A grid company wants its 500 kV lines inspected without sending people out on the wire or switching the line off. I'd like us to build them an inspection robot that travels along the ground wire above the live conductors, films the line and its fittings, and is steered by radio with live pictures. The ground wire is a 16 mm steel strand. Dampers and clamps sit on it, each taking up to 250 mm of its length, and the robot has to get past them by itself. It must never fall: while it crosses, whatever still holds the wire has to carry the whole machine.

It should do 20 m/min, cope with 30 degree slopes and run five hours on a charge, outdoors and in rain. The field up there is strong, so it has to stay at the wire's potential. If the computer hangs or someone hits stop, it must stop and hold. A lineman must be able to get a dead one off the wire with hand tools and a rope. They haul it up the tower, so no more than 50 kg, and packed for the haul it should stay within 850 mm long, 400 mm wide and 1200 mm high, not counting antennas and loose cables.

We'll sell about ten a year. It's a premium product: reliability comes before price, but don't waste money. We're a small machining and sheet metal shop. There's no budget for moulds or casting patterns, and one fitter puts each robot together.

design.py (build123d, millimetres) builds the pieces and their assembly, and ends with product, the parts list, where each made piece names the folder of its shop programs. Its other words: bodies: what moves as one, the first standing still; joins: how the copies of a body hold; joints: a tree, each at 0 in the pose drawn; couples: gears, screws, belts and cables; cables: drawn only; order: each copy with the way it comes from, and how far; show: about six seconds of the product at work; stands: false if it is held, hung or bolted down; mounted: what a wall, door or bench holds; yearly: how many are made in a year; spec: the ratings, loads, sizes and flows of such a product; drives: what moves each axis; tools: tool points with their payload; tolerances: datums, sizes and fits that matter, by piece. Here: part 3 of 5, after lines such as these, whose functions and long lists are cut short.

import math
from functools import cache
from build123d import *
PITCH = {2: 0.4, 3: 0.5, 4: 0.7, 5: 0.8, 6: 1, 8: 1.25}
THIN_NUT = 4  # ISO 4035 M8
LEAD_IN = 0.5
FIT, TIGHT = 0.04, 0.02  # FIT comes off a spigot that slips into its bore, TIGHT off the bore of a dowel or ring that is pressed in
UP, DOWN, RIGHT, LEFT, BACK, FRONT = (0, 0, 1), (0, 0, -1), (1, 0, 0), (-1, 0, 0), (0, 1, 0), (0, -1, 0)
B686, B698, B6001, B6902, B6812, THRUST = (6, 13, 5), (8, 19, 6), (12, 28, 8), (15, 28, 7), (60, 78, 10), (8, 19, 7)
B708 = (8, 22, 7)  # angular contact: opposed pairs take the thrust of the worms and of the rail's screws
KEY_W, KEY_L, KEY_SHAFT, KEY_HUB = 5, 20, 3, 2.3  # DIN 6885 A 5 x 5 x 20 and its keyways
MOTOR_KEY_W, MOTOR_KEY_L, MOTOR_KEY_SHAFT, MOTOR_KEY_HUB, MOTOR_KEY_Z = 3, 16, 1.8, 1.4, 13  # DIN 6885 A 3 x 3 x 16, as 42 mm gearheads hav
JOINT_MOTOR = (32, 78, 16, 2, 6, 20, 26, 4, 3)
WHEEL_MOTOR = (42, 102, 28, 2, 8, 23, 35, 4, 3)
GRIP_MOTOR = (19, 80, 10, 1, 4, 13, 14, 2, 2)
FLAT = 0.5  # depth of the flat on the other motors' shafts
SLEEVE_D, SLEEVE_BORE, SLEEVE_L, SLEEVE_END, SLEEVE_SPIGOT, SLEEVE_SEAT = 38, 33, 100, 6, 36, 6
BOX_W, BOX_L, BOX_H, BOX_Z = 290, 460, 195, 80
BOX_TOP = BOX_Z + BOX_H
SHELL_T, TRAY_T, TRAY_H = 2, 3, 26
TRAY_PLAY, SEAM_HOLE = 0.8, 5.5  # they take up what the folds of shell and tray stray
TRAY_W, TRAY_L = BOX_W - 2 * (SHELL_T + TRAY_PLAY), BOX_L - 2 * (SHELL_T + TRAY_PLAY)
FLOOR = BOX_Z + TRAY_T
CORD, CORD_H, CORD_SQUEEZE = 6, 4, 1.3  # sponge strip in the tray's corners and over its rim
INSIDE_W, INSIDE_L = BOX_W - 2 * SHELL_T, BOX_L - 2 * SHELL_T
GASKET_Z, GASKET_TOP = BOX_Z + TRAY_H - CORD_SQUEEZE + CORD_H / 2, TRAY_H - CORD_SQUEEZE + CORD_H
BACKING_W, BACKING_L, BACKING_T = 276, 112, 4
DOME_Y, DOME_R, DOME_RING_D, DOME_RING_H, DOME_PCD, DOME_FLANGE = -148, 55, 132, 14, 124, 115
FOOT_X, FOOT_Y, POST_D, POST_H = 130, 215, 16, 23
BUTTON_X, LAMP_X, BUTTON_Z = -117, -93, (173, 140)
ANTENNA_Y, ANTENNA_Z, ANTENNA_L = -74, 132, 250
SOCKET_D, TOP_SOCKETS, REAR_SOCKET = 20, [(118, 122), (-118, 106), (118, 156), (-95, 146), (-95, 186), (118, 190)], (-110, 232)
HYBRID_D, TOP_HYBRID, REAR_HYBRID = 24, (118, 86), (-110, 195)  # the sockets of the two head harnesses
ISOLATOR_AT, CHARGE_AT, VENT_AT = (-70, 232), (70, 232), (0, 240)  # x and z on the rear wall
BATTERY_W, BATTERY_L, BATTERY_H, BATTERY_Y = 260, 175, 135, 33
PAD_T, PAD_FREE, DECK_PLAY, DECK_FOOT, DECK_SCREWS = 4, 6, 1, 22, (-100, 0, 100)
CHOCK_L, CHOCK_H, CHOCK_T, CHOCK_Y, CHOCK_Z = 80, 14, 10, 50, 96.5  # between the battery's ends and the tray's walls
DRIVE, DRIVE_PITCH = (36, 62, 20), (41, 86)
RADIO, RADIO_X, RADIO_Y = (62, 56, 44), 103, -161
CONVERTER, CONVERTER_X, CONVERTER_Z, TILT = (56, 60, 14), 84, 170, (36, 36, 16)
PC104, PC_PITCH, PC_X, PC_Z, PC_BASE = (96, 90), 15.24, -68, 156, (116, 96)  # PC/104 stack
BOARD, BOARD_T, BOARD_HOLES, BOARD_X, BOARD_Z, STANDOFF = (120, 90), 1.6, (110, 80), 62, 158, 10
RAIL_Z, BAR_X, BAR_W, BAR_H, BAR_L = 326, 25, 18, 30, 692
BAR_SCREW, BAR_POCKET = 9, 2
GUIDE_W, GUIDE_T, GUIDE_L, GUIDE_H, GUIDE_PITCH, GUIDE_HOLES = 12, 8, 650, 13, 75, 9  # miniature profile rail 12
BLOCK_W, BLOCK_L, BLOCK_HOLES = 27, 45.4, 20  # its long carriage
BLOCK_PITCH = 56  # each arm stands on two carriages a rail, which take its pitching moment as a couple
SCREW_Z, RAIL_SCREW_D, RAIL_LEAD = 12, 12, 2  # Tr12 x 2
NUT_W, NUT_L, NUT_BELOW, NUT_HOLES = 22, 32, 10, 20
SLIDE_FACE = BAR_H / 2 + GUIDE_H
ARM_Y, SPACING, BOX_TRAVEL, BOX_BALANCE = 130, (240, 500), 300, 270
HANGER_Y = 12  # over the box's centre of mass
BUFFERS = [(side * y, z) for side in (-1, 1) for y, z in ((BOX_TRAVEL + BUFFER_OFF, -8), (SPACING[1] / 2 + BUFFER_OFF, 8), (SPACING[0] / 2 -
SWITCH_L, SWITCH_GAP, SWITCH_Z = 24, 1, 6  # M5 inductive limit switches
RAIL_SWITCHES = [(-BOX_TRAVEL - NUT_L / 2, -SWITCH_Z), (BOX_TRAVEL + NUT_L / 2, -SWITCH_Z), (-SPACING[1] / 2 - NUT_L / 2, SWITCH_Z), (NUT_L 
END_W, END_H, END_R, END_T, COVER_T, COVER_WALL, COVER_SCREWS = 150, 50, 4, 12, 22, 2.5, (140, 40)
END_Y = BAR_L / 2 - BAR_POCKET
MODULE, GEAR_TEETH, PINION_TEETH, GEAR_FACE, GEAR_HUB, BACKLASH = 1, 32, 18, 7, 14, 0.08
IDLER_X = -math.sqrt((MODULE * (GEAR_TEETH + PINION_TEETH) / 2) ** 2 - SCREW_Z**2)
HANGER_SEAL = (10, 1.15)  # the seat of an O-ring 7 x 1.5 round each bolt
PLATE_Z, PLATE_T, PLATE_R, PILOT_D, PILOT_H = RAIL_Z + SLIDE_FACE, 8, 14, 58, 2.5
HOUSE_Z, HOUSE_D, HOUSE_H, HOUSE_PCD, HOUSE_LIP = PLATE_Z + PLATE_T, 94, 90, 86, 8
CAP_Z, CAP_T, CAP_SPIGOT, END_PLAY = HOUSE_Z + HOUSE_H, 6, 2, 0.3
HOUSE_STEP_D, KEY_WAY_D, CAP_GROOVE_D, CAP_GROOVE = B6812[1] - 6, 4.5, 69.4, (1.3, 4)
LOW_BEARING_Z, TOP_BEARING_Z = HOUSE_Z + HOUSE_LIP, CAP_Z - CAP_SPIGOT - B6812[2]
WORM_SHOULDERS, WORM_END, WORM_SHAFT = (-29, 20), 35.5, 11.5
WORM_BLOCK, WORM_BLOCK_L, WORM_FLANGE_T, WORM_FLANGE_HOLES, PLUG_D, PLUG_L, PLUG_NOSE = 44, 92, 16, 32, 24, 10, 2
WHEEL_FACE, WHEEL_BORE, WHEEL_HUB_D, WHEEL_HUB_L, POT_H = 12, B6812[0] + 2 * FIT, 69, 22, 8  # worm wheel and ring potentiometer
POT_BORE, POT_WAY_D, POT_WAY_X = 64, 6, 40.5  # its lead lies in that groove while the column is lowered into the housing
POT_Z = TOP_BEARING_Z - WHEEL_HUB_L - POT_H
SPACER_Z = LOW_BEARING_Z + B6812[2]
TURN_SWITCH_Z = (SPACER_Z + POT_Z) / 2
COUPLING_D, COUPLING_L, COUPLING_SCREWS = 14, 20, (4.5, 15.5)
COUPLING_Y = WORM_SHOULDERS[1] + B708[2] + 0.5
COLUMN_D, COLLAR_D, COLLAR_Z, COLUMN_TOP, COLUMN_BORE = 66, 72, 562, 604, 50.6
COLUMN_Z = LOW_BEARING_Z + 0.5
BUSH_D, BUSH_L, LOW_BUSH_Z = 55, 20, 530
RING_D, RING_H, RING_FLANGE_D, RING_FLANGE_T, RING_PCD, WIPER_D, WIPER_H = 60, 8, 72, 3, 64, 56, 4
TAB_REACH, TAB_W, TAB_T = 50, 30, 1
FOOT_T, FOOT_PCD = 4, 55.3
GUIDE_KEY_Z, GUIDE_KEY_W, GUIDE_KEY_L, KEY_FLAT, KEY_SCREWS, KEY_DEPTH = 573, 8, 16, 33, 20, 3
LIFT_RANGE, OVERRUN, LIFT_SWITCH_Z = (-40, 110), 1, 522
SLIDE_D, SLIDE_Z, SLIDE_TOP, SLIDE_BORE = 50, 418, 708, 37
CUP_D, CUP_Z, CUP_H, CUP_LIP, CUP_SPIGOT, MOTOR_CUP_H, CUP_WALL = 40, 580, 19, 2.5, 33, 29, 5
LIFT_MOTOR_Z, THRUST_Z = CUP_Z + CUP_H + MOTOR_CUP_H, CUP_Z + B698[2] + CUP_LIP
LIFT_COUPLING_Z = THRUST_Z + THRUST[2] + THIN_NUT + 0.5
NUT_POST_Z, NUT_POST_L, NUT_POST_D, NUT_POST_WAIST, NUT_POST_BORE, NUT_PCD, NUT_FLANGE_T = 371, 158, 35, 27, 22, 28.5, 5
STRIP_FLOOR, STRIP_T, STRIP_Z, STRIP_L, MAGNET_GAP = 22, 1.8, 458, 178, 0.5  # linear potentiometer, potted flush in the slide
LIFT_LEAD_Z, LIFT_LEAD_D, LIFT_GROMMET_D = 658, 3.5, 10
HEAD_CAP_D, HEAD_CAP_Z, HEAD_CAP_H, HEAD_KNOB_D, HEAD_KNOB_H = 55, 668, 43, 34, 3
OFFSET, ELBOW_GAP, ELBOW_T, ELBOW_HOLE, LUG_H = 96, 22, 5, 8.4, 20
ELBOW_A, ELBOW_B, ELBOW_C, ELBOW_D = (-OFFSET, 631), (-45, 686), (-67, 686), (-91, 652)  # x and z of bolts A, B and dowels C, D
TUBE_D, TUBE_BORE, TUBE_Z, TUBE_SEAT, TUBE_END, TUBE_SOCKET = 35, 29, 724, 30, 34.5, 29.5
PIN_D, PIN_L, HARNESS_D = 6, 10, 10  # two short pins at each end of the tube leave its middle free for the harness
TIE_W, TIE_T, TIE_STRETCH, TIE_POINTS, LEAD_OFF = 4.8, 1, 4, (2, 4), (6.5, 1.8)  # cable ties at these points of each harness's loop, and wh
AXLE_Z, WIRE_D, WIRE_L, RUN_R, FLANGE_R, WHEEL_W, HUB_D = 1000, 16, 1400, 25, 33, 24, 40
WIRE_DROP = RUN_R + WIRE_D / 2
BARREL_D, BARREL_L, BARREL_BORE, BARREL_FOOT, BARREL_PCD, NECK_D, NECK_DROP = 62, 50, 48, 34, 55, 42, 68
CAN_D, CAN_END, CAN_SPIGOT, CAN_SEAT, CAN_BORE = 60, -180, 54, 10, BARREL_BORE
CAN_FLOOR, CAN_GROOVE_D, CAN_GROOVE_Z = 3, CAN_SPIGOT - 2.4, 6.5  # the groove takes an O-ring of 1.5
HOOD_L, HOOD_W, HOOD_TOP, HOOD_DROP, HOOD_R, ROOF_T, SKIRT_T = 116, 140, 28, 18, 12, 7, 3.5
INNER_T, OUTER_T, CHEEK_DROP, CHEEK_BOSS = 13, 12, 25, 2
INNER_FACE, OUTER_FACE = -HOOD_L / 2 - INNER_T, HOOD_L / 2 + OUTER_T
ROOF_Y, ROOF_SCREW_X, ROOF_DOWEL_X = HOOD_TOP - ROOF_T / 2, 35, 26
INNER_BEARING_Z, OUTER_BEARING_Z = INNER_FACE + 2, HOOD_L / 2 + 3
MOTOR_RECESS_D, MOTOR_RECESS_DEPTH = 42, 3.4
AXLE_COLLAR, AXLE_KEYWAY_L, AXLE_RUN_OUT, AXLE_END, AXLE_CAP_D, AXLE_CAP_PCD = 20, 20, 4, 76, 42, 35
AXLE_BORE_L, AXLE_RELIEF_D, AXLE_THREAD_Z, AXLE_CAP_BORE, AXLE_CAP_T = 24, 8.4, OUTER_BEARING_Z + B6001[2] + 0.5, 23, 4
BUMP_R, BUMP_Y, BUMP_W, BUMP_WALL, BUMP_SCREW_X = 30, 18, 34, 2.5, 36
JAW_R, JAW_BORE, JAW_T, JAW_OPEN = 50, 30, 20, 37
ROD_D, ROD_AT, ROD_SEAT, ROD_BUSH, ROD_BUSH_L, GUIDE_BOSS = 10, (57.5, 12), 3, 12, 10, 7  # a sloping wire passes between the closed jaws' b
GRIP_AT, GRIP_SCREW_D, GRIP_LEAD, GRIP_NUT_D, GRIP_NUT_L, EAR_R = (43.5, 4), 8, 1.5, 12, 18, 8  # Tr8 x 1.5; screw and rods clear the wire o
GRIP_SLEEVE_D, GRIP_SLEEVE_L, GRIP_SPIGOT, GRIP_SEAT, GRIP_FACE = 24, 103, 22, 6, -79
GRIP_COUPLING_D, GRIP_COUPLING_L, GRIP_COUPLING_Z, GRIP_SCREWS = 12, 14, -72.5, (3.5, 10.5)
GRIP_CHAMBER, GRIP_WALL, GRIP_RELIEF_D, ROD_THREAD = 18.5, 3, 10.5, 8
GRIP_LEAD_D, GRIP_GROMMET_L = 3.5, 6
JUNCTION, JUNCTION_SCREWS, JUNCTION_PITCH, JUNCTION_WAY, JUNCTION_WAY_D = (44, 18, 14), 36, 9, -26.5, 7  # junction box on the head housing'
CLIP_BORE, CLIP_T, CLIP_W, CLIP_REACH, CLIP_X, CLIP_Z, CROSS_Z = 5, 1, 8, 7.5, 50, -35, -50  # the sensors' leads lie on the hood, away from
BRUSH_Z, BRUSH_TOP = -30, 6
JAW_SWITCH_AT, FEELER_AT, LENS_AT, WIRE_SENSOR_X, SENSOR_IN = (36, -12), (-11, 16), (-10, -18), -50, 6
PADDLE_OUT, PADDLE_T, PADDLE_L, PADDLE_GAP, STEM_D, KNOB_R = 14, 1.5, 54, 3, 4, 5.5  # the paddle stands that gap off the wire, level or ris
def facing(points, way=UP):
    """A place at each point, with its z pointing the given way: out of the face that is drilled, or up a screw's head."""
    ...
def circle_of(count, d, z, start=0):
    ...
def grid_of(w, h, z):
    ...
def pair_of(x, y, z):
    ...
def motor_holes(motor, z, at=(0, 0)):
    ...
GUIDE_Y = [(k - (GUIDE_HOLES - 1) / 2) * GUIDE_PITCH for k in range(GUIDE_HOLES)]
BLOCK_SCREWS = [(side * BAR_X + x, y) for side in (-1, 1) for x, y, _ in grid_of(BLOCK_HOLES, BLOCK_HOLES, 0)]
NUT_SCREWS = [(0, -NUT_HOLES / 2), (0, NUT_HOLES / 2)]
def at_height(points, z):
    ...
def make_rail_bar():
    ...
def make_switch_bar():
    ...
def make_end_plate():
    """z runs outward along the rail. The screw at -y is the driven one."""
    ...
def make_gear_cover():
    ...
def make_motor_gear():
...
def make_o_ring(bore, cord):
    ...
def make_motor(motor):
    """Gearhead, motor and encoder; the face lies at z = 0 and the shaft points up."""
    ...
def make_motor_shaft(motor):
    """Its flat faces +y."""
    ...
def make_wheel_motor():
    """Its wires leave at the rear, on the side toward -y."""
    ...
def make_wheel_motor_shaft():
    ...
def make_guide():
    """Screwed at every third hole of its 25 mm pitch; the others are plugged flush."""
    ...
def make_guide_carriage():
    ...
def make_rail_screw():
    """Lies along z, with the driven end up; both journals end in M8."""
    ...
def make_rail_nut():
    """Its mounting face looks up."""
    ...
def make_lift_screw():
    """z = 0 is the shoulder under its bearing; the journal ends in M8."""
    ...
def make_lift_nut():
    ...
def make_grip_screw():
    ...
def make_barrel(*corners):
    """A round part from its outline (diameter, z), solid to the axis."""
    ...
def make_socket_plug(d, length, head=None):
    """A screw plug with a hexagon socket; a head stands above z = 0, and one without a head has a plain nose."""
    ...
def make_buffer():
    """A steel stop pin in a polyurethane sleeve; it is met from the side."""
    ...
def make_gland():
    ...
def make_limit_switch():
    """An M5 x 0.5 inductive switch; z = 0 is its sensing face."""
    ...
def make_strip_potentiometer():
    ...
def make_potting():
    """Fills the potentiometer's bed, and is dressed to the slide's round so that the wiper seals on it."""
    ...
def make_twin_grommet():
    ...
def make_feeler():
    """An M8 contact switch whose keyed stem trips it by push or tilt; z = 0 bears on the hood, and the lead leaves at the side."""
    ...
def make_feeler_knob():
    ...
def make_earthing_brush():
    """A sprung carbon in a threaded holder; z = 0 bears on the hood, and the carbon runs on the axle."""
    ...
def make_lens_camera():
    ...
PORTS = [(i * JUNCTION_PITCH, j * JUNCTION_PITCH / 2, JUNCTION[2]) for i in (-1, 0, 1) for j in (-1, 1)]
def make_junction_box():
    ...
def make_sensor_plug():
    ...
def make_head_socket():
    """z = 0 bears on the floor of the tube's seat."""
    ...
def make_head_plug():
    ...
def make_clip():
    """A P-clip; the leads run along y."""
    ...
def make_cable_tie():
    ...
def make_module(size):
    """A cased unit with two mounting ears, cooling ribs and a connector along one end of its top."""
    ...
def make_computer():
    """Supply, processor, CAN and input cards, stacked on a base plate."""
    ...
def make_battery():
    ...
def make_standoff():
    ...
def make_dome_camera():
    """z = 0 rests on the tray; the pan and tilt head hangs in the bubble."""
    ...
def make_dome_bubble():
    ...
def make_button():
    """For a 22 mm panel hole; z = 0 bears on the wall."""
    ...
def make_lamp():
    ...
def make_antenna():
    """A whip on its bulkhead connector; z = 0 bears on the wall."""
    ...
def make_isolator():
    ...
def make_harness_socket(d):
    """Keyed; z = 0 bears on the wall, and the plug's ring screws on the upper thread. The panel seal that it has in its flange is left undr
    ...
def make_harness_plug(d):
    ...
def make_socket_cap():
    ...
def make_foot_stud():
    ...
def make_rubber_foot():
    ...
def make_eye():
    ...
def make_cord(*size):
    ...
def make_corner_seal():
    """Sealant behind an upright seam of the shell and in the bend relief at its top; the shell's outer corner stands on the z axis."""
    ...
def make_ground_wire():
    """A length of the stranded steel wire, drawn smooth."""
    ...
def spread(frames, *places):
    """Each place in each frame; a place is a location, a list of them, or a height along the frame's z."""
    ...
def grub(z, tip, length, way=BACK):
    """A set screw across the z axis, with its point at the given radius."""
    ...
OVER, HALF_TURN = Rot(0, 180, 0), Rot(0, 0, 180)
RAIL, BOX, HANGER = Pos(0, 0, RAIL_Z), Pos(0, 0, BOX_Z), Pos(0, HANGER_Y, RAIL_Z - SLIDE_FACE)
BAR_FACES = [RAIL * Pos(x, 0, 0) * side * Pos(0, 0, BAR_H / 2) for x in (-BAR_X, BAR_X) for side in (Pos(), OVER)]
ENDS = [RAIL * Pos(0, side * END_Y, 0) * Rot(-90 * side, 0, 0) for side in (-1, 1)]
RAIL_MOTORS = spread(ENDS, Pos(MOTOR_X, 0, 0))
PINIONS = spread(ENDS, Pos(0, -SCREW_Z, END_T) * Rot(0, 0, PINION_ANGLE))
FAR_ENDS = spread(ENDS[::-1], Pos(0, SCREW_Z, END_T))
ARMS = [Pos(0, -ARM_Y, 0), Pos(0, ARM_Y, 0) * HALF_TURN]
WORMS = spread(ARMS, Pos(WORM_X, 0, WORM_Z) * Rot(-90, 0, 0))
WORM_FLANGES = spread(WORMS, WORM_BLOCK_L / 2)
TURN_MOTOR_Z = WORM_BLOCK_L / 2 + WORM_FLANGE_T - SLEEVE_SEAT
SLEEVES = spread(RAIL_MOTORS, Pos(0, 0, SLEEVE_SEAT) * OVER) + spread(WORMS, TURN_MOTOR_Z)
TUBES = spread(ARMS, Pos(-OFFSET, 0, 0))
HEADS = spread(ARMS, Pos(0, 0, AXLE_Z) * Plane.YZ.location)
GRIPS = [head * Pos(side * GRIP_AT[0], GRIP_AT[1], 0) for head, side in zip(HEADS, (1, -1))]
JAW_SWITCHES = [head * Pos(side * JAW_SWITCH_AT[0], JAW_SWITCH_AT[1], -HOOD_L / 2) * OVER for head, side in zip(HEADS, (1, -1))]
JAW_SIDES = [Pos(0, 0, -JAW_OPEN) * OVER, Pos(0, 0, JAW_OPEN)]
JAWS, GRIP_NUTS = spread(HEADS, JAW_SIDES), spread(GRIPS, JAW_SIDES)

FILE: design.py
ROD_BUSHES = [head * Pos(side * rod * ROD_AT[0], ROD_AT[1], 0) * jaw * Pos(0, 0, z) for head, side in zip(HEADS, (1, -1)) for jaw in JAW_SIDES
              for rod, z in ((1, -GUIDE_BOSS), (1, JAW_T - ROD_BUSH_L), (-1, JAW_T - ROD_BUSH_L))]
JUNCTION_SIDES = [Plane((side * BARREL_D / 2, JUNCTION_Y, -OFFSET), UP, (side, 0, 0)).location for side in (1, -1)]
JUNCTIONS = [head * at for head, at in zip(HEADS, JUNCTION_SIDES)]
NECKS = spread(TUBES, Pos(0, 0, TUBE_Z + TUBE_L) * OVER)
FEELERS = spread(HEADS, [Plane((side * HOOD_W / 2, *FEELER_AT), UP, (side, 0, 0)).location for side in (-1, 1)])
BLOCK_ROWS = [Pos(0, arm * ARM_Y + row * BLOCK_PITCH / 2, 0) for arm in (-1, 1) for row in (-1, 1)]
ELBOW_FACE = ELBOW_GAP / 2 + ELBOW_T
DOME = Pos(0, DOME_Y, BOX_Z)
BUTTONS, LAMPS = [facing([(x, -BOX_L / 2, z) for z in BUTTON_Z], FRONT) for x in (BUTTON_X, LAMP_X)]
ANTENNAS = [Plane((side * BOX_W / 2, ANTENNA_Y, ANTENNA_Z), z_dir=(side, 0, 0)).location for side in (-1, 1)]
ISOLATOR, CHARGE, VENT = facing([on_rear_wall(at) for at in (ISOLATOR_AT, CHARGE_AT, VENT_AT)], BACK)
SOCKETS = facing(at_height(TOP_SOCKETS, BOX_TOP)) + facing([on_rear_wall(REAR_SOCKET)], BACK)
HYBRIDS = facing([(*TOP_HYBRID, BOX_TOP)]) + facing([on_rear_wall(REAR_HYBRID)], BACK)
INSIDE_WALL = Pos(0, 0, -SHELL_T) * OVER
PC_SCREWS, BOARD_POSTS = facing(grid_of(PC_BASE[0] - 8, PC_BASE[1] - 16, 2)), facing(grid_of(*BOARD_HOLES, 0))
JOINT_FLAT, JOURNAL_FLAT, SLEEVE_GRUB = JOINT_MOTOR[4] / 2 - FLAT, B698[0] / 2 - FLAT, (SLEEVE_SPIGOT - FIT) / 2


def on_elbow(points, y):
    return [place for side in (-1, 1) for place in facing([(x, side * y, z) for x, z in points], (0, side, 0))]


def on_cheeks(x, y):
    return facing(pair_of(x, y, INNER_FACE), DOWN) + facing(pair_of(x, y, OUTER_FACE), UP)


def on(body, *points):
    return [(body, *p) for p in points]


ARM_LOOPS = [  # they reach with the box at the far end and the arm spread, raised and turned half round
    on("front arm", (-50, -155, 600), (-20, -204, 558)) + on("front carriage", (7, -251, 501), (42, -283, 449), (77, -263, 384)) +
    on("box", (124, -185, 323), (180, -84, 286), (228, 22, 261), (264, 118, 256), (286, 175, 296), (266, 187, 344), (217, 160, 381), (169, 117, 381), (130, 94, 360)),
    on("rear arm", (50, 155, 600), (20, 185, 562)) + on("rear carriage", (-22, 192, 515), (-64, 190, 472), (-110, 171, 442), (-153, 126, 412)) +
    on("box", (-186, 70, 363), (-217, 32, 315), (-230, 32, 265), (-218, 81, 236), (-187, 165, 238), (-146, 256, 268), (-128, 302, 266), (-117, 319, 234), (-112, 305, 205)),
]


def tie_frames(loop, across):
    """A frame at each inner point of a harness's loop: z runs along it, and x points to the lift's leads."""
    places, frames, across = [Vector(p[1:]) for p in loop], [], Vector(across)
    for before, here, after in zip(places, places[1:], places[2:]):
        way = ((here - before).normalized() + (after - here).normalized()).normalized()
        across = (across - way * across.dot(way)).normalized()
        frames.append(Plane(here, across, way).location)
    return frames


TIES = [tie_frames(loop, across)[n - 1] for loop, across in zip(ARM_LOOPS, (RIGHT, LEFT)) for n in TIE_POINTS]

if __name__ == "__main__":
    assembly = Compound(children=[
        Pos(0, 0, AXLE_Z - WIRE_DROP) * make_ground_wire(),  # Ground wire-1

        RAIL * Pos(-BAR_X, 0, 0) * make_rail_bar(),  # Rail bar-1
        RAIL * Pos(BAR_X, 0, 0) * make_switch_bar(),  # Switch bar-1
        *[at * make_guide() for at in BAR_FACES],  # Guide rail
        *[at * make_cap_screw(3, 8) for at in spread(BAR_FACES, facing([(0, y, GUIDE_T - 4.5) for y in GUIDE_Y]))],  # Guide screw, thread lock
        *[at * make_guide_carriage() for at in spread(BLOCK_ROWS, BAR_FACES[::2]) + spread([Pos(0, HANGER_Y, 0)], BAR_FACES[1::2])],  # Guide carriage
        *[RAIL * at * make_buffer() for at in facing([(BAR_W / 2 - BAR_X, y, z) for y, z in BUFFERS], RIGHT)],  # Buffer
        *[RAIL * at * make_limit_switch() for at in facing([(NUT_W / 2 + SWITCH_GAP, y, z) for y, z in RAIL_SWITCHES], RIGHT)],  # Rail limit switch
        PINIONS[0] * Pos(0, 0, -END_Y - END_T) * make_rail_screw(),  # Box screw-1
        PINIONS[1] * Pos(0, 0, -END_Y - END_T) * make_rail_screw(),  # Spacing screw-1
        RAIL * OVER * Pos(0, HANGER_Y, SCREW_Z) * make_rail_nut(),  # Box nut-1
        *[at * make_rail_nut() for at in spread(ARMS, RAIL_Z + SCREW_Z)],  # Spacing nut
        *[at * make_end_plate() for at in ENDS],  # End plate
        *[at * make_cap_screw(5, 16) for at in spread(ENDS, facing(grid_of(2 * BAR_X, 2 * BAR_SCREW, END_T - 5.2)))],  # Bar screw, thread lock
        *[at * make_outer_ring(B708) for at in spread(PINIONS + FAR_ENDS, -B708[2])],  # Screw bearing outer ring
        *[at * make_inner_ring(B708) for at in spread(PINIONS + FAR_ENDS, -B708[2])],  # Screw bearing inner ring
        *[at * make_nut(8, 13, THIN_NUT) for at in spread(PINIONS, 2 * GEAR_FACE) + FAR_ENDS],  # Journal nut, thread lock
        *[at * make_pinion() for at in PINIONS],  # Pinion
        *[at * make_set_screw(3, 3) for at in spread(PINIONS, grub(GEAR_FACE / 2, JOURNAL_FLAT, 3))],  # Pinion set screw, thread lock
        *[at * make_dowel(6, 28) for at in spread(ENDS, Pos(IDLER_X, 0, BAR_POCKET))],  # Idler pin
        *[at * make_idler_gear() for at in spread(ENDS, Pos(IDLER_X, 0, END_T + 0.25) * Rot(0, 0, 180 / GEAR_TEETH))],  # Idler gear
        *[at * make_motor(JOINT_MOTOR) for at in spread(RAIL_MOTORS, SLEEVE_SEAT)],  # Rail motor
        *[at * make_motor_shaft(JOINT_MOTOR) for at in spread(RAIL_MOTORS, SLEEVE_SEAT)],  # Rail motor shaft
        *[at * make_cap_screw(3, 8) for at in spread(RAIL_MOTORS, facing(motor_holes(JOINT_MOTOR, END_T - 3.2)))],  # Rail motor screw
        *[at * make_motor_gear() for at in spread(RAIL_MOTORS, END_T + 1)],  # Motor gear
        *[at * make_set_screw(3, 4) for at in spread(RAIL_MOTORS, grub(END_T + 4, JOINT_FLAT, 4))],  # Gear set screw, thread lock
        *[at * make_gear_cover() for at in spread(ENDS, END_T)],  # Gear cover
        *[at * make_cap_screw(3, 25) for at in spread(ENDS, facing(grid_of(*COVER_SCREWS, END_T + COVER_T - 3.2)))],  # Cover screw
        *[at * make_socket_plug(16, 4, 20) for at in spread(RAIL_MOTORS, END_T + COVER_T)],  # Cover plug
        *[at * make_motor_sleeve() for at in SLEEVES],  # Motor sleeve
        *[at * make_set_screw(3, 3) for at in spread(SLEEVES, grub(SLEEVE_SEAT / 2, SLEEVE_GRUB, 3))],  # Sleeve set screw
        *[at * make_gland() for at in spread(SLEEVES, SLEEVE_L)],  # Cable gland

        *[at * make_carriage_plate() for at in spread(ARMS, PLATE_Z)],  # Carriage plate
        *[at * make_cap_screw(3, 8) for at in spread(spread(BLOCK_ROWS, PLATE_Z) + [HANGER * OVER], facing(at_height(BLOCK_SCREWS, 4.9)))],  # Carriage screw, thread lock
        *[at * make_cap_screw(4, 12) for at in spread(spread(ARMS, PLATE_Z) + [HANGER * OVER], facing(at_height(NUT_SCREWS, 6)))],  # Nut screw, thread lock
        *[at * make_turn_housing() for at in spread(ARMS, HOUSE_Z)],  # Turn housing
        *[at * make_cap_screw(4, 16) for at in spread(ARMS, facing(at_height(HOUSE_SCREWS, PLATE_Z), DOWN))],  # Housing screw, thread lock
        *[at * make_outer_ring(B6812) for at in spread(ARMS, LOW_BEARING_Z, TOP_BEARING_Z)],  # Turn bearing outer ring
        *[at * make_inner_ring(B6812) for at in spread(ARMS, LOW_BEARING_Z, TOP_BEARING_Z)],  # Turn bearing inner ring
        *[at * make_bearing_spacer() for at in spread(ARMS, SPACER_Z)],  # Bearing spacer
        *[at * make_bush(WHEEL_HUB_D + 0.2, B6812[1] - FIT, POT_H - 1) for at in spread(ARMS, POT_Z + 0.5)],  # Turn potentiometer
        *[at * make_bush(POT_BORE, WHEEL_HUB_D, POT_H - 1) for at in spread(ARMS, POT_Z + 0.5)],  # Turn potentiometer rotor
        *[at * make_set_screw(4, 8) for at in spread(ARMS, grub(POT_Z + POT_H / 2, (B6812[1] - FIT) / 2, 8))],  # Potentiometer set screw
        *[at * make_limit_switch() for at in spread(ARMS, grub(TURN_SWITCH_Z, COLUMN_D / 2, SWITCH_GAP))],  # Turn limit switch
        *[at * make_worm_wheel() for at in spread(ARMS, POT_Z + POT_H)],  # Worm wheel
        *[at * make_key() for at in spread(ARMS, Plane((B6812[0] / 2 - KEY_SHAFT, 0, WHEEL_KEY_Z), UP, RIGHT).location)],  # Worm wheel key
        *[at * make_turn_cap() for at in spread(ARMS, CAP_Z)],  # Turn cap
        *[at * make_o_ring(COLUMN_D, 2) for at in spread(ARMS, CAP_Z + sum(CAP_GROOVE) / 2)],  # Column O-ring
        *[at * make_cap_screw(4, 12) for at in spread(ARMS, facing(circle_of(6, HOUSE_PCD, CAP_Z + CAP_T, 30)))],  # Turn cap screw, thread lock
        *[at * make_worm() for at in WORMS],  # Worm
        *[at * make_outer_ring(B708) for at in spread(WORMS, WORM_SHOULDERS[0] - B708[2], WORM_SHOULDERS[1])],  # Worm bearing outer ring
        *[at * make_inner_ring(B708) for at in spread(WORMS, WORM_SHOULDERS[0] - B708[2], WORM_SHOULDERS[1])],  # Worm bearing inner ring

        *[at * make_socket_plug(PLUG_D, PLUG_L) for at in spread(WORMS, Pos(0, 0, -WORM_BLOCK_L / 2) * OVER)],  # Worm plug, thread lock
        *[at * make_worm_flange() for at in WORM_FLANGES],  # Worm flange
        *[at * make_cap_screw(3, 25) for at in spread(WORM_FLANGES, facing(WORM_FLANGE_SCREWS))],  # Flange screw
        *[at * make_motor(JOINT_MOTOR) for at in spread(WORMS, Pos(0, 0, TURN_MOTOR_Z) * OVER)],  # Turn motor
        *[at * make_motor_shaft(JOINT_MOTOR) for at in spread(WORMS, Pos(0, 0, TURN_MOTOR_Z) * OVER)],  # Turn motor shaft
        *[at * make_cap_screw(3, 12) for at in spread(WORM_FLANGES, facing(motor_holes(JOINT_MOTOR, 3.2), DOWN))],  # Turn motor screw
        *[at * make_coupling() for at in spread(WORMS, COUPLING_Y) + spread(ARMS, LIFT_COUPLING_Z)],  # Coupling
        *[at * make_set_screw(3, 3) for at in spread(spread(WORMS, COUPLING_Y) + spread(ARMS, LIFT_COUPLING_Z), grub(COUPLING_SCREWS[0], JOURNAL_FLAT, 3), grub(COUPLING_SCREWS[1], JOINT_FLAT, 3))],  # Coupling set screw, thread lock

        *[at * make_column() for at in spread(ARMS, COLUMN_Z)],  # Column
        *[at * make_column_foot() for at in spread(ARMS, LOW_BEARING_Z - FOOT_T)],  # Column foot
        *[at * make_countersunk_screw(3, 10) for at in spread(ARMS, facing(circle_of(6, FOOT_PCD, LOW_BEARING_Z - FOOT_T), DOWN))],  # Column foot screw, thread lock
        *[at * make_nut_post() for at in spread(ARMS, NUT_POST_Z)],  # Nut post
        *[at * make_countersunk_screw(3, 12) for at in spread(ARMS, facing(circle_of(4, NUT_PCD, LOW_BEARING_Z - FOOT_T, 45), DOWN))],  # Nut post screw, thread lock
        *[at * make_lift_nut() for at in spread(ARMS, NUT_POST_Z + NUT_POST_L)],  # Lift nut
        *[at * make_cap_screw(3, 12) for at in spread(ARMS, facing(circle_of(4, NUT_PCD, NUT_POST_Z + NUT_POST_L + NUT_FLANGE_T, 45)))],  # Lift nut screw, thread lock
        *[at * make_bush(SLIDE_D + FIT, BUSH_D, BUSH_L) for at in spread(ARMS, LOW_BUSH_Z, COLUMN_TOP - BUSH_L)],  # Slide bush
        *[at * make_wiper() for at in spread(ARMS, COLUMN_TOP)],  # Wiper
        *[at * make_wiper_ring() for at in spread(ARMS, COLUMN_TOP)],  # Wiper ring
        *[at * make_collar_tab() for at in spread(ARMS, COLUMN_TOP + RING_FLANGE_T)],  # Collar tab
        *[at * make_cap_screw(3, 8) for at in spread(ARMS, facing([(x, y, z + TAB_T * (x > 0)) for x, y, z in circle_of(4, RING_PCD, COLUMN_TOP + RING_FLANGE_T, 45)]))],  # Wiper ring screw
        *[at * make_guide_key() for at in spread(ARMS, Plane((KEY_FLAT, 0, GUIDE_KEY_Z), UP, RIGHT).location)],  # Guide key
        *[at * make_cap_screw(4, 10) for at in spread(ARMS, facing([(KEY_FLAT + 4, y, GUIDE_KEY_Z) for y in (-KEY_SCREWS / 2, KEY_SCREWS / 2)], RIGHT))],  # Guide key screw
        *[at * make_set_screw(5, 10) for at in spread(ARMS, grub(GUIDE_KEY_Z, SLIDE_D / 2 + MAGNET_GAP, 10, LEFT))],  # Potentiometer magnet, thread lock
        *[at * make_limit_switch() for at in spread(ARMS, grub(LIFT_SWITCH_Z, SLIDE_D / 2, SWITCH_GAP))],  # Lift limit switch

        *[at * make_inner_slide() for at in spread(ARMS, SLIDE_Z)],  # Inner slide
        *[at * make_strip_potentiometer() for at in spread(ARMS, Pos(-STRIP_FLOOR, 0, STRIP_Z))],  # Lift potentiometer
        *[at * make_potting() for at in spread(ARMS, STRIP_Z)],  # Potting
        *[at * make_twin_grommet() for at in spread(ARMS, Plane((-CUP_D / 2 - 0.1, 0, LIFT_LEAD_Z), BACK, LEFT).location)],  # Motor lead grommet
        *[at * make_lift_screw() for at in spread(ARMS, CUP_Z)],  # Lift screw
        *[at * make_bearing_cup() for at in spread(ARMS, CUP_Z)],  # Bearing cup
        *[at * make_outer_ring(B698) for at in spread(ARMS, CUP_Z)],  # Lift bearing outer ring
        *[at * make_inner_ring(B698) for at in spread(ARMS, CUP_Z)],  # Lift bearing inner ring
        *[at * make_bush(THRUST[0] + 0.2, THRUST[1], 4.6) for at in spread(ARMS, THRUST_Z)],  # Thrust bearing
        *[at * make_bush(THRUST[0], THRUST[1] - 0.2, 2.4) for at in spread(ARMS, THRUST_Z + 4.6)],  # Thrust bearing shaft washer
        *[at * make_nut(8, 13, THIN_NUT) for at in spread(ARMS, THRUST_Z + THRUST[2])],  # Thrust nut, thread lock
        *[at * make_motor_cup() for at in spread(ARMS, CUP_Z + CUP_H)],  # Motor cup
        *[at * make_motor(JOINT_MOTOR) for at in spread(ARMS, Pos(0, 0, LIFT_MOTOR_Z) * OVER)],  # Lift motor
        *[at * make_motor_shaft(JOINT_MOTOR) for at in spread(ARMS, Pos(0, 0, LIFT_MOTOR_Z) * OVER)],  # Lift motor shaft
        *[at * make_cap_screw(3, 10) for at in spread(ARMS, facing(motor_holes(JOINT_MOTOR, LIFT_MOTOR_Z - CUP_WALL), DOWN))],  # Lift motor screw
        *[at * make_set_screw(4, 4) for at in spread(ARMS, [grub(CUP_SCREW_Z, (CUP_D - FIT) / 2, 4, way) for way in (FRONT, BACK)])],  # Cup set screw
        *[at * make_slide_head() for at in spread(ARMS, HEAD_CAP_Z)],  # Slide head
        *[at * make_countersunk_screw(4, 8) for at in spread(ARMS, [grub(HEAD_SCREW_Z, HEAD_CAP_D / 2, 0, way) for way in (FRONT, BACK)])],  # Slide head screw, thread lock
        *[at * make_elbow_plate() for at in spread(ARMS, [Pos(ELBOW_A[0], y, ELBOW_A[1]) * Plane.XZ.location for y in (-ELBOW_GAP / 2, ELBOW_FACE)])],  # Elbow plate
        *[at * make_dowel(PIN_D, 2 * ELBOW_FACE) for at in spread(ARMS, facing([(x, -ELBOW_FACE, z) for x, z in (ELBOW_C, ELBOW_D)], BACK))],  # Elbow dowel
        *[at * make_bush(8.4, 24, 2, 0.1) for at in spread(ARMS, on_elbow((ELBOW_A, ELBOW_B), ELBOW_FACE))],  # Elbow washer
        *[at * make_button_screw(8, 16) for at in spread(ARMS, on_elbow((ELBOW_A, ELBOW_B), ELBOW_FACE + 2))],  # Elbow bolt, thread lock
        *[at * make_arm_socket() for at in spread(TUBES, ELBOW_A[1])],  # Arm socket
        TUBES[0] * Pos(0, 0, TUBE_Z) * make_arm_tube(),  # Orange arm tube-1
        TUBES[1] * Pos(0, 0, TUBE_Z) * make_arm_tube(),  # Blue arm tube-1
        *[at * make_spring_pin(PIN_L) for at in spread(TUBES, [grub(TUBE_Z + TUBE_SEAT / 2, TUBE_D / 2, 0, way) for way in (LEFT, RIGHT)])],  # Socket pin
        *[at * make_spring_pin(PIN_L) for at in spread(TUBES, [grub(TUBE_Z + TUBE_L - TUBE_SEAT / 2, NECK_D / 2, 0, way) for way in (FRONT, BACK)])],  # Neck pin

        HEADS[0] * Pos(0, 0, BARREL_END) * make_head_housing_front(),  # Front head housing-1
        HEADS[1] * Pos(0, 0, BARREL_END) * make_head_housing_rear(),  # Rear head housing-1
        *[at * make_cap_screw(4, 16) for at in spread(HEADS, facing(at_height(BARREL_SCREWS, -HOOD_L / 2 - 4.4)))],  # Head housing screw, thread lock
        *[at * make_head_socket() for at in NECKS],  # Head socket
        *[at * make_head_plug() for at in NECKS],  # Head plug
        *[at * make_junction_box() for at in JUNCTIONS],  # Junction box
        *[at * make_cap_screw(3, 20) for at in spread(JUNCTIONS, facing(pair_of(JUNCTION_SCREWS / 2, 0, JUNCTION[2])))],  # Junction box screw
        *[at * make_sensor_plug() for at in spread(JUNCTIONS, facing(PORTS))],  # Lead plug
        *[at * make_wheel_motor_sleeve() for at in spread(HEADS, BARREL_END)],  # Wheel motor sleeve
        *[at * make_o_ring(51, 1.5) for at in spread(HEADS, BARREL_END + CAN_GROOVE_Z)],  # Sleeve O-ring
        *[at * make_set_screw(3, 4) for at in spread(HEADS, [grub(BARREL_END + CAN_SCREW_Z, (CAN_SPIGOT - FIT) / 2, 4, way) for way in (LEFT, RIGHT)])],  # Head set screw
        HEADS[0] * Pos(0, 0, INNER_FACE) * make_inner_cheek_front(),  # Front inner cheek-1
        HEADS[1] * Pos(0, 0, INNER_FACE) * make_inner_cheek_rear(),  # Rear inner cheek-1
        HEADS[0] * Pos(0, 0, HOOD_L / 2) * make_outer_cheek_front(),  # Front outer cheek-1
        HEADS[1] * Pos(0, 0, HOOD_L / 2) * make_outer_cheek_rear(),  # Rear outer cheek-1
        *[at * make_hood() for at in HEADS],  # Hood
        *[at * make_cap_screw(4, 20) for at in spread(HEADS, on_cheeks(ROOF_SCREW_X, ROOF_Y))],  # Hood screw, thread lock
        *[at * make_dowel(4, 20) for at in spread(spread(HEADS, on_cheeks(ROOF_DOWEL_X, ROOF_Y)), -20)],  # Hood dowel
        *[at * make_wheel_cover() for at in spread(HEADS, Pos(0, HOOD_TOP, 0))],  # Wheel cover
        *[at * make_button_screw(3, 8) for at in spread(HEADS, facing(pair_of(BUMP_SCREW_X, HOOD_TOP + BUMP_WALL, 0), BACK))],  # Wheel cover screw
        *[at * make_wheel_motor() for at in spread(HEADS, INNER_FACE - CHEEK_BOSS)],  # Wheel motor
        *[at * make_wheel_motor_shaft() for at in spread(HEADS, INNER_FACE - CHEEK_BOSS)],  # Wheel motor shaft
        *[at * make_cap_screw(3, 16) for at in spread(HEADS, facing(motor_holes(WHEEL_MOTOR, -HOOD_L / 2 - MOTOR_RECESS_DEPTH)))],  # Wheel motor screw
        *[at * make_axle() for at in HEADS],  # Axle
        *[at * make_key(MOTOR_KEY_W, MOTOR_KEY_L) for at in spread(HEADS, Plane((WHEEL_MOTOR[4] / 2 - MOTOR_KEY_SHAFT, 0, INNER_FACE - CHEEK_BOSS + MOTOR_KEY_Z), UP, RIGHT).location)],  # Axle key
        *[at * make_outer_ring(B6902) for at in spread(HEADS, INNER_BEARING_Z)],  # Motor side bearing outer ring
        *[at * make_inner_ring(B6902) for at in spread(HEADS, INNER_BEARING_Z)],  # Motor side bearing inner ring
        *[at * make_outer_ring(B6001) for at in spread(HEADS, OUTER_BEARING_Z)],  # Axle bearing outer ring
        *[at * make_inner_ring(B6001) for at in spread(HEADS, OUTER_BEARING_Z)],  # Axle bearing inner ring
        *[at * make_key() for at in spread(HEADS, Plane((B6902[0] / 2 - KEY_SHAFT, 0, 0), UP, RIGHT).location)],  # Wheel key
        *[at * make_wheel_hub() for at in spread(HEADS, -WHEEL_W / 2)],  # Wheel hub
        *[at * make_tyre() for at in HEADS],  # Tyre
        *[at * make_axle_spacer() for at in spread(HEADS, WHEEL_W / 2)],  # Axle spacer
        *[at * make_nut(10, 16, 5) for at in spread(HEADS, OUTER_BEARING_Z + B6001[2])],  # Axle nut, thread lock
        *[at * make_axle_cap() for at in spread(HEADS, OUTER_FACE)],  # Axle cap
        *[at * make_cap_screw(3, 10) for at in spread(HEADS, facing(circle_of(4, AXLE_CAP_PCD, OUTER_FACE + AXLE_CAP_T, 45)))],  # Axle cap screw
        *[at * make_jaw_rod() for at in spread(HEADS, facing(pair_of(*ROD_AT, 0)))],  # Jaw rod
        *[at * make_cap_screw(4, 16) for at in spread(HEADS, on_cheeks(*ROD_AT))],  # Rod screw, thread lock
        *[at * make_jaw() for at in JAWS],  # Jaw
        *[at * make_jaw_liner() for at in JAWS],  # Jaw liner
        *[at * make_bush(ROD_D + 0.06, ROD_BUSH, ROD_BUSH_L, 0.2) for at in ROD_BUSHES],  # Rod bush
        *[at * make_bush(GRIP_SCREW_D + 0.1, GRIP_NUT_D - FIT, GRIP_NUT_L) for at in spread(GRIP_NUTS, JAW_T - GRIP_NUT_L)],  # Grip nut
        *[at * make_grip_screw() for at in spread(GRIPS, HALF_TURN)],  # Grip screw
        *[at * make_outer_ring(B686) for at in spread(GRIPS, HOOD_L / 2)],  # Grip bearing outer ring
        *[at * make_inner_ring(B686) for at in spread(GRIPS, HOOD_L / 2)],  # Grip bearing inner ring
        *[at * make_grip_coupling() for at in spread(GRIPS, Pos(0, 0, GRIP_COUPLING_Z) * HALF_TURN)],  # Grip coupling
        *[at * make_set_screw(3, 3) for at in spread(spread(GRIPS, GRIP_COUPLING_Z), [grub(z, d / 2 - FLAT, 3, FRONT) for z, d in zip(GRIP_SCREWS, (GRIP_MOTOR[4], B686[0]))])],  # Grip coupling set screw, thread lock
        *[at * make_motor(GRIP_MOTOR) for at in spread(GRIPS, Pos(0, 0, GRIP_FACE) * HALF_TURN)],  # Grip motor
        *[at * make_motor_shaft(GRIP_MOTOR) for at in spread(GRIPS, Pos(0, 0, GRIP_FACE) * HALF_TURN)],  # Grip motor shaft
        *[at * make_cap_screw(2, 8) for at in spread(GRIPS, facing(motor_holes(GRIP_MOTOR, GRIP_FACE + GRIP_WALL)))],  # Grip motor screw
        *[at * make_grip_motor_sleeve() for at in spread(GRIPS, GRIP_FACE)],  # Grip motor sleeve
        *[at * make_set_screw(4, 12) for at in spread(GRIPS, grub(INNER_FACE + GRIP_SEAT / 2 + 0.5, (GRIP_SPIGOT - FIT) / 2, 12))],  # Grip sleeve set screw
        *[at * make_bush(GRIP_LEAD_D, GRIP_MOTOR[0], GRIP_GROMMET_L) for at in spread(GRIPS, GRIP_FACE + GRIP_REAR)],  # Grip lead grommet
        *[at * make_limit_switch() for at in JAW_SWITCHES],  # Grip limit switch
        *[at * make_feeler() for at in FEELERS],  # Obstacle feeler
        *[at * make_nut(8, 10, 2) for at in spread(FEELERS, Pos(0, 0, -SKIRT_T) * OVER)],  # Feeler nut
        *[at * make_feeler_paddle() for at in spread(FEELERS, PADDLE_OUT)],  # Feeler paddle
        *[at * make_feeler_knob() for at in spread(FEELERS, PADDLE_OUT + PADDLE_T)],  # Feeler ball nut
        *[at * make_lens_camera() for at in spread(HEADS, facing([(-HOOD_W / 2, *LENS_AT)], LEFT))],  # Arm camera
        *[at * make_barrel((4, 0.5 - ROOF_T, 0.3), (4, 0), (6.5, 0), (6.5, 14, LEAD_IN)) for at in spread(HEADS, ON_ROOF(WIRE_SENSOR_X, 0))],  # Wire sensor
        *[at * make_earthing_brush() for at in spread(HEADS, ON_ROOF(0, BRUSH_Z))],  # Earthing brush
        *[at * make_clip() for at in spread(HEADS, CLIPS)],  # Lead clip
        *[at * make_button_screw(3, 8) for at in spread(spread(HEADS, CLIPS), Pos(CLIP_REACH, 0, 2 * CLIP_T))],  # Lead clip screw

        HANGER * make_hanger(),  # Hanger-1
        *[at * make_o_ring(7, 1.5) for at in facing(at_height(ROOF_BOLTS, BOX_TOP + HANGER_SEAL[1] / 2))],  # Hanger O-ring
        BOX * make_box_shell(),  # Box shell-1
        Pos(0, HANGER_Y, BOX_TOP - SHELL_T - BACKING_T) * make_backing_plate(),  # Backing plate-1
        *[at * make_cap_screw(6, 20) for at in facing(at_height(ROOF_BOLTS, BOX_TOP - SHELL_T - BACKING_T), DOWN)],  # Hanger bolt, thread lock
        *[Pos(at) * Rot(0, 0, turn) * make_corner_seal() for at, turn in zip(grid_of(BOX_W, BOX_L, BOX_Z), (0, -90, 90, 180))],  # Corner sealant
        *[Pos(at) * make_cord(CORD, CORD, GASKET_TOP) for at in grid_of(INSIDE_W - CORD, INSIDE_L - CORD, BOX_Z + GASKET_TOP / 2)],  # Corner gasket
        *[Pos(x * (INSIDE_W - CORD) / 2, 0, GASKET_Z) * make_cord(CORD, INSIDE_L - 2 * CORD, CORD_H) for x in (-1, 1)],  # Side gasket
        *[Pos(0, y * (INSIDE_L - CORD) / 2, GASKET_Z) * make_cord(INSIDE_W - 2 * CORD, CORD, CORD_H) for y in (-1, 1)],  # End gasket
        BOX * make_box_tray(),  # Box tray-1
        *[at * make_clinch_nut() for points, way in SEAM for at in spread(facing(points, way), Pos(0, 0, -SHELL_T - TRAY_PLAY - TRAY_T) * OVER)],  # Seam nut
        *[at * make_button_screw(4, 10) for points, way in SEAM for at in facing(points, way)],  # Seam screw, thread lock
        Pos(0, BATTERY_Y, FLOOR) * make_battery(),  # Battery-1
        *[Pos(0, BATTERY_Y + y, FLOOR + BATTERY_H + PAD_T - PAD_FREE) * make_battery_pad() for y in (-DRIVE_PITCH[1] / 2, DRIVE_PITCH[1] / 2)],  # Battery pad
        *[Plane((side * (TRAY_W / 2 - TRAY_T), CHOCK_Y, CHOCK_Z), BACK, (-side, 0, 0)).location * make_battery_chock() for side in (-1, 1)],  # Battery chock
        Pos(0, BATTERY_Y, FLOOR) * make_deck(),  # Deck-1
        *[at * make_clinch_nut() for at in facing(at_height(DECK_BOLTS, FLOOR + TRAY_T))],  # Deck nut
        *[at * make_button_screw(4, 8) for at in facing(at_height(DECK_BOLTS, BOX_Z), DOWN)],  # Deck screw
        *[at * make_module(DRIVE) for at in DRIVES],  # Servo drive
        *[at * make_module(CONVERTER) for at in CONVERTERS[:1]],  # 5 V converter
        *[at * make_module(CONVERTER) for at in CONVERTERS[1:]],  # 12 V converter
        TILT_AT * make_module(TILT),  # Inclinometer-1
        RADIOS[0] * make_module(RADIO),  # Radio modem-1
        RADIOS[1] * make_module(RADIO),  # Video transmitter-1
        PC_AT * make_computer(),  # Computer-1
        *[at * make_button_screw(3, 5) for at in ears(DRIVES, DRIVE, 2) + ears(RADIOS, RADIO, 2) + ears(CONVERTERS, CONVERTER, 2) + ears([TILT_AT], TILT, 2) + spread([PC_AT], PC_SCREWS)],  # Module screw, thread lock
        *[BOARD_AT * at * make_standoff() for at in BOARD_POSTS],  # Board standoff
        BOARD_AT * Pos(0, 0, STANDOFF) * make_power_board(),  # Power board-1
        *[BOARD_AT * at * make_button_screw(3, 6) for at in spread(BOARD_POSTS, STANDOFF + BOARD_T)],  # Board screw
        DOME * Pos(0, 0, TRAY_T) * make_dome_camera(),  # Dome camera-1
        DOME * make_dome_bubble(),  # Dome window-1
        DOME * make_dome_ring(),  # Dome ring-1
        *[at * make_cap_screw(3, 20) for at in facing(at_height(DOME_SCREWS, BOX_Z - DOME_RING_H + 3.2), DOWN)],  # Dome screw
        *[at * make_foot_post() for at in facing(FEET)],  # Foot post
        *[at * make_cap_screw(6, 10) for at in facing(at_height(FEET, FLOOR))],  # Foot post screw
        *[at * make_foot_stud() for at in facing(below(FEET, POST_H))],  # Foot stud
        *[at * make_rubber_foot() for at in facing(below(FEET, POST_H))],  # Rubber foot
        *[at * make_eye() for at in facing(EYES, DOWN)],  # Rope eye
        *[at * make_nut(5, 8, 4.7) for at in facing(at_height(EYES, FLOOR))],  # Eye nut, thread lock
        BUTTONS[0] * make_button(),  # Stop button-1
        BUTTONS[1] * make_button(),  # Start button-1
        ISOLATOR * make_isolator(),  # Main switch-1
        *[at * make_nut(22, 25, 3) for at in spread(BUTTONS + [ISOLATOR], INSIDE_WALL)],  # Switch nut
        LAMPS[0] * make_lamp(),  # Red lamp-1
        LAMPS[1] * make_lamp(),  # Green lamp-1
        *[at * make_nut(8, 10, 2) for at in spread(LAMPS, INSIDE_WALL)],  # Lamp nut
        *[at * make_antenna() for at in ANTENNAS],  # Antenna
        VENT * make_barrel((12, -8, LEAD_IN), (12, 0), (17, 0), (17, 6, 1.5)),  # Vent-1
        *[at * make_nut(12, 14, 2) for at in spread(ANTENNAS + [VENT], INSIDE_WALL)],  # Bulkhead nut
        *[at * make_harness_socket(SOCKET_D) for at in SOCKETS],  # Harness socket
        CHARGE * make_harness_socket(SOCKET_D),  # Charging socket-1
        *[at * make_nut(SOCKET_D, SOCKET_D + 4, 3) for at in spread(SOCKETS + [CHARGE], INSIDE_WALL)],  # Socket nut
        *[at * make_harness_plug(SOCKET_D) for at in SOCKETS],  # Harness plug
        *[at * make_harness_socket(HYBRID_D) for at in HYBRIDS],  # Hybrid socket
        *[at * make_nut(HYBRID_D, HYBRID_D + 4, 3) for at in spread(HYBRIDS, INSIDE_WALL)],  # Hybrid socket nut
        *[at * make_harness_plug(HYBRID_D) for at in HYBRIDS],  # Hybrid plug
        CHARGE * make_socket_cap(),  # Socket cap-1
        *[at * make_cable_tie() for at in TIES],  # Cable tie
    ])


# ---------------------------------------------------------------- pieces

ALU, SHEET, STAINLESS, STEEL, BRONZE = "aluminium 6061-T6", "aluminium 5052-H32", "stainless steel 303", "alloy steel 42CrMo4", "phosphor bronze"
GREY, WHITE, BRIGHT, RED = "#8d9699 paint", "#eceeec paint", "aluminium", "#c8321e paint"
MADE = {
    (ALU, GREY): ["Rail bar", "Switch bar", "End plate", "Motor sleeve", "Carriage plate", "Hanger", "Turn housing", "Turn cap", "Worm flange", "Column", "Slide head", "Elbow plate", "Arm socket",
                  "Front head housing", "Rear head housing", "Wheel motor sleeve", "Grip motor sleeve"],
    (ALU, WHITE): ["Gear cover", "Hood", "Front inner cheek", "Rear inner cheek", "Front outer cheek", "Rear outer cheek"],
    (ALU, BRIGHT): ["Bearing spacer", "Column foot", "Nut post", "Wiper ring", "Bearing cup", "Motor cup", "Axle spacer", "Axle cap", "Dome ring"],
    (ALU, "nickel"): ["Wheel hub"],
    (ALU, "#7f888b anodised aluminium"): ["Inner slide"],
    (ALU, "black anodised aluminium"): ["Foot post"],
    (ALU, RED): ["Jaw"],
    (SHEET, WHITE): ["Box shell"],
    (SHEET, BRIGHT): ["Box tray", "Deck", "Backing plate"],
    (STAINLESS, "stainless steel"): ["Motor gear", "Pinion", "Coupling", "Grip coupling"],
    (STEEL, "blackened steel"): ["Worm"],
    (STEEL, "nickel"): ["Axle"],
    ("stainless steel 420", "polished steel"): ["Jaw rod"],
    (BRONZE, "bronze"): ["Guide key"],
    ("stainless steel 304", "stainless steel"): ["Feeler paddle"],
    (SHEET, GREY): ["Collar tab"],
    ("acetal (POM)", "white plastic"): ["Idler gear"],
    ("TPU", "black plastic"): ["Tyre"],
    ("rubber EPDM", "black rubber"): ["Jaw liner", "Battery chock"],
    ("rubber CR", "black rubber"): ["Wiper"],
    ("foam", "black foam"): ["Battery pad"],
    ("PA12", "#e6e8e6 plastic"): ["Wheel cover"],
    ("FR4", "green"): ["Power board"],
}

# Every screw that the robot hangs from is locked, and the faces that it clamps are masked against paint
STANDARD = {
    "ISO4762 M2x8": ["Grip motor screw"], "ISO4762 M3x8": ["Guide screw, thread lock", "Rail motor screw", "Carriage screw, thread lock", "Wiper ring screw"], "ISO4762 M3x10": ["Lift motor screw", "Axle cap screw"],
    "ISO4762 M3x12": ["Turn motor screw", "Lift nut screw, thread lock"], "ISO4762 M3x16": ["Wheel motor screw"], "ISO4762 M3x20": ["Dome screw", "Junction box screw"], "ISO4762 M3x25": ["Cover screw", "Flange screw"],
    "ISO4762 M4x10": ["Guide key screw"], "ISO4762 M4x12": ["Nut screw, thread lock", "Turn cap screw, thread lock"], "ISO4762 M4x16": ["Housing screw, thread lock", "Head housing screw, thread lock", "Rod screw, thread lock"],
    "ISO4762 M4x20": ["Hood screw, thread lock"], "ISO4762 M5x16": ["Bar screw, thread lock"], "ISO4762 M6x10": ["Foot post screw"], "ISO4762 M6x20": ["Hanger bolt, thread lock"],
    "ISO7380 M3x5": ["Module screw, thread lock"], "ISO7380 M3x6": ["Board screw"], "ISO7380 M3x8": ["Wheel cover screw", "Lead clip screw"], "ISO7380 M4x8": ["Deck screw"],
    "ISO7380 M4x10": ["Seam screw, thread lock"], "ISO7380 M8x16": ["Elbow bolt, thread lock"],
    "ISO10642 M3x10": ["Column foot screw, thread lock"], "ISO10642 M3x12": ["Nut post screw, thread lock"], "ISO10642 M4x8": ["Slide head screw, thread lock"],
    "ISO4026 M3x3": ["Pinion set screw, thread lock", "Sleeve set screw", "Coupling set screw, thread lock", "Grip coupling set screw, thread lock"], "ISO4026 M3x4": ["Gear set screw, thread lock", "Head set screw"],
    "ISO4026 M4x4": ["Cup set screw"], "ISO4026 M4x8": ["Potentiometer set screw"], "ISO4026 M4x12": ["Grip sleeve set screw"],
    "CLINCH M4": ["Seam nut", "Deck nut"], "ISO4032 M5": ["Eye nut, thread lock"], "ISO4035 M8": ["Journal nut, thread lock", "Thrust nut, thread lock"], "ISO4035 M10x1": ["Axle nut, thread lock"],
    "ISO2338 4x20": ["Hood dowel"], "ISO2338 6x28": ["Idler pin"], "ISO2338 6x32": ["Elbow dowel"], "ORING 66x2": ["Column O-ring"], "ORING 51x1.5": ["Sleeve O-ring"], "ORING 7x1.5": ["Hanger O-ring"],
    **{f"BEARING {size}": [f"{name} bearing {race} ring" for name in names for race in ("outer", "inner")]
       for size, names in {698: ("Lift",), 686: ("Grip",), 6001: ("Axle",), 6902: ("Motor side",)}.items()},
}


def male(d, z0, z1, pitch=None):
    return [{"male": True, "d": d, "pitch": pitch or PITCH[d], "from": [0, 0, z0], "to": [0, 0, z1]}]


def tapped(d, points, depth, pitch=None):
    """Threads that run along z from each point."""
    return [{"male": False, "d": d, "pitch": pitch or PITCH[d], "from": [x, y, z], "to": [x, y, z + depth]} for x, y, z in points]


def bought(what, material, finish, grams, threads=()):
    return {"bought": what, "material": material, "finish": finish, "grams": grams, **({"threads": threads} if threads else {})}


def gear_motor(name, what, motor, grams):
    return {f"{name} motor": bought(what, "steel", "black paint", grams, tapped(motor[8], motor_holes(motor, 0), -6.5)), f"{name} motor shaft": bought(what, "steel", "ground steel", round(0.006 * motor[4] ** 2 * (motor[5] + 10)))}


def panel_nut(d, pitch, across_flats, height, grams):
    return bought(f"thin panel nut M{d}x{pitch}, hexagon {across_flats}, {height} thick, brass", "brass", "nickel", grams, tapped(d, [(0, 0, 0)], height, pitch))


WIRE_GRAMS = 1700
JOINT_DRIVE = "brushless planetary gear motor 32 mm, 24 V 40 W, 18:1, 1.2 N m at 250 rpm, with encoder"
GUIDE_SET = f"profile rail and carriage miniature 12, long, {GUIDE_L} long, 3.72 kN"
BOX_SET, SPACING_SET = "trapezoidal lead screw Tr12 x 2 with block nut, ends machined", "trapezoidal lead screw Tr12 x 2, left and right hand, with two block nuts, ends machined"
LIFT_SET, GRIP_SET = "trapezoidal lead screw Tr16 x 2 with flanged bronze nut, end machined", "trapezoidal lead screw Tr8 x 1.5, left and right hand, with two bronze nuts, ends machined"
TURN_BEARING, THRUST_BEARING, RING_POT = "thin section bearing 60 x 78 x 10, radial, 11.4 kN", "thrust ball bearing F8-19M, 8 x 19 x 7", "hollow shaft potentiometer 64 x 78 x 7, 10 kOhm, 360 degrees"
JOURNALS = male(8, END_Y + END_T + 2 * GEAR_FACE - 1, END_Y + END_T + 2 * GEAR_FACE + 4.5) + male(8, 1 - END_Y - END_T, -END_Y - END_T - 6)
NUT_THREADS = tapped(4, at_height(NUT_SCREWS, SLIDE_FACE - SCREW_Z), -7.5)
LIMIT_SWITCH = bought("inductive limit switch M5 x 0.5, 24 V, 1.5 mm range on all metals", "stainless steel", "stainless steel", 4, male(5, 0, SWITCH_L - 3, 0.5))
FOOT_UNIT = "rubber foot with stud 20 x 10, M6 x 15, 17 kg"
ANGULAR_BEARING = "angular contact ball bearing 708, 8 x 22 x 7, 30 degrees, sealed, 3.3 kN"
POLES, HYBRID_POLES = "19 poles, 5 A a pole", "4 power poles of 10 A and 28 poles of 2 A"
socket_threads = lambda d: male(d, 0, -9, 1.5) + male(d, 2.5, 12, 1)
BOUGHT = {
    "Ground wire": bought("ground wire 16 mm, galvanised steel strand", "steel", "#4a5258 paint", WIRE_GRAMS),
    "Guide rail": bought(GUIDE_SET, "stainless steel", "ground steel", 422),
    "Guide carriage": bought(GUIDE_SET, "stainless steel", "ground steel", 54, tapped(3, grid_of(BLOCK_HOLES, BLOCK_HOLES, GUIDE_H), -3.8)),
    "Buffer": bought("screw-in stop pin with polyurethane sleeve 10 x 8, M6 x 8", "stainless steel", "black rubber", 4.5, male(6, 0, -8)),
    **{f"{axis} limit switch": LIMIT_SWITCH for axis in ("Rail", "Turn", "Lift", "Grip")},
    "Box screw": bought(BOX_SET, "stainless steel", "stainless steel", 500, JOURNALS),
    "Box nut": bought(BOX_SET, "bronze", "bronze", 120, NUT_THREADS),
    "Spacing screw": bought(SPACING_SET, "stainless steel", "stainless steel", 500, JOURNALS),
    "Spacing nut": bought(SPACING_SET, "bronze", "bronze", 120, NUT_THREADS),
    "Lift screw": bought(LIFT_SET, "stainless steel", "stainless steel", 225, male(8, THRUST_Z + THRUST[2] - 1 - CUP_Z, LIFT_MOTOR_Z - JOINT_MOTOR[5] - 0.5 - CUP_Z)),
    "Lift nut": bought(LIFT_SET, "bronze", "bronze", 55),
    "Grip screw": bought(GRIP_SET, "stainless steel", "stainless steel", 42),
    "Grip nut": bought(GRIP_SET, "bronze", "bronze", 11),
    **gear_motor("Rail", JOINT_DRIVE, JOINT_MOTOR, 330), **gear_motor("Turn", JOINT_DRIVE, JOINT_MOTOR, 330), **gear_motor("Lift", JOINT_DRIVE, JOINT_MOTOR, 330),
    **gear_motor("Wheel", "brushless planetary gear motor 42 mm, 24 V 70 W, 36:1, 3.3 N m at 127 rpm, keyed shaft, with encoder and spring brake 0.2 N m", WHEEL_MOTOR, 780),
    **gear_motor("Grip", "brushless planetary gear motor 19 mm, 24 V 20 W, 62:1, 0.65 N m at 200 rpm, with encoder", GRIP_MOTOR, 120),
    "Cover plug": bought("screw plug M16 x 1 with head", "stainless steel", "stainless steel", 12, male(16, 0, -4, 1)),
    "Worm plug, thread lock": bought("hexagon socket screw plug M24 x 1 with a plain nose", "aluminium", "#3a3f42 paint", 10, male(PLUG_D, 0, PLUG_NOSE - PLUG_L, 1)),
    "Worm wheel": bought("throated worm wheel, module 1.25, 60 teeth, for a 16 mm right-hand worm of one start, bored and keywayed", "phosphor bronze", "bronze", 240),
    **{f"{name} bearing {race} ring": bought(ANGULAR_BEARING, "bearing steel", "ground steel", grams) for name in ("Screw", "Worm") for race, grams in (("outer", 8), ("inner", 4))},
    "Cable gland": bought("brass cable gland M12 x 1.5, cable 3 to 6.5 mm, IP68", "brass", "nickel", 14, male(12, 0, -6, 1.5)),
    "Turn bearing outer ring": bought(TURN_BEARING, "bearing steel", "ground steel", 60), "Turn bearing inner ring": bought(TURN_BEARING, "bearing steel", "ground steel", 43),
    "Thrust bearing": bought(THRUST_BEARING, "bearing steel", "ground steel", 6), "Thrust bearing shaft washer": bought(THRUST_BEARING, "bearing steel", "ground steel", 3),
    "Turn potentiometer": bought(RING_POT, "aluminium", "black plastic", 14), "Turn potentiometer rotor": bought(RING_POT, "aluminium", "aluminium", 10),
    "Lift potentiometer": bought("sealed magnetic linear potentiometer, 150 mm, 10 kOhm, self-adhesive", "PET", "black plastic", 3),
    "Potting": bought("epoxy potting resin, poured", "epoxy resin", "grey plastic", 2.5),
    "Potentiometer magnet, thread lock": bought("set screw M5 x 10 with a magnet in its tip", "stainless steel", "stainless steel", 1.5, male(5, 0, -10)),
    "Axle key": bought("parallel key DIN6885 A 3 x 3 x 16", "steel", "ground steel", 1),
    **{name: bought("parallel key DIN6885 A 5 x 5 x 20", "steel", "ground steel", 4) for name in ("Worm wheel key", "Wheel key")},
    "Slide bush": bought("wrapped composite bush 50 x 55 x 20", "steel, bronze and PTFE", "zinc steel", 63),
    "Rod bush": bought("wrapped composite bush 10 x 12 x 10", "steel, bronze and PTFE", "zinc steel", 2.5),
    "Motor lead grommet": bought("slit rubber grommet 10 mm, for two leads of 3.5", "rubber EPDM", "black rubber", 0.4),
    "Grip lead grommet": bought("slit rubber grommet 19 mm, for a lead of 3.5", "rubber EPDM", "black rubber", 2),
    **{name: bought(f"slotted spring pin ISO 8752 {PIN_D} x {PIN_L}, heavy duty, 26.04 kN", "spring steel", "blackened steel", round(0.13 * PIN_L, 1)) for name in ("Socket pin", "Neck pin")},
    "Elbow washer": bought("large or penny washer ISO7093 M8, 24 x 2, stainless steel", "stainless steel", "stainless steel", 6),
    "Obstacle feeler": bought("sealed contact switch M8 x 1, 24 V, keyed stem that trips by push or tilt", "stainless steel", "stainless steel", 9,
                              male(8, 0, -SENSOR_IN - 1, 1) + male(3, PADDLE_OUT + PADDLE_T - 0.2, PADDLE_OUT + PADDLE_T + 5.8)),
    "Feeler ball nut": bought("ball nut 11 mm, M3", "acetal (POM)", "white plastic", 1, tapped(3, [(0, 0, 0)], 7)),
    "Earthing brush": bought("sprung silver graphite earthing brush in a holder M8 x 1, 5 A", "brass", "nickel", 9, male(8, 0, -ROOF_T - 2, 1)),
    "Arm camera": bought("miniature video camera M12 x 0.5, 12 V 0.6 W, sealed", "aluminium", "aluminium", 8, male(12, 0, -SENSOR_IN, 0.5)),
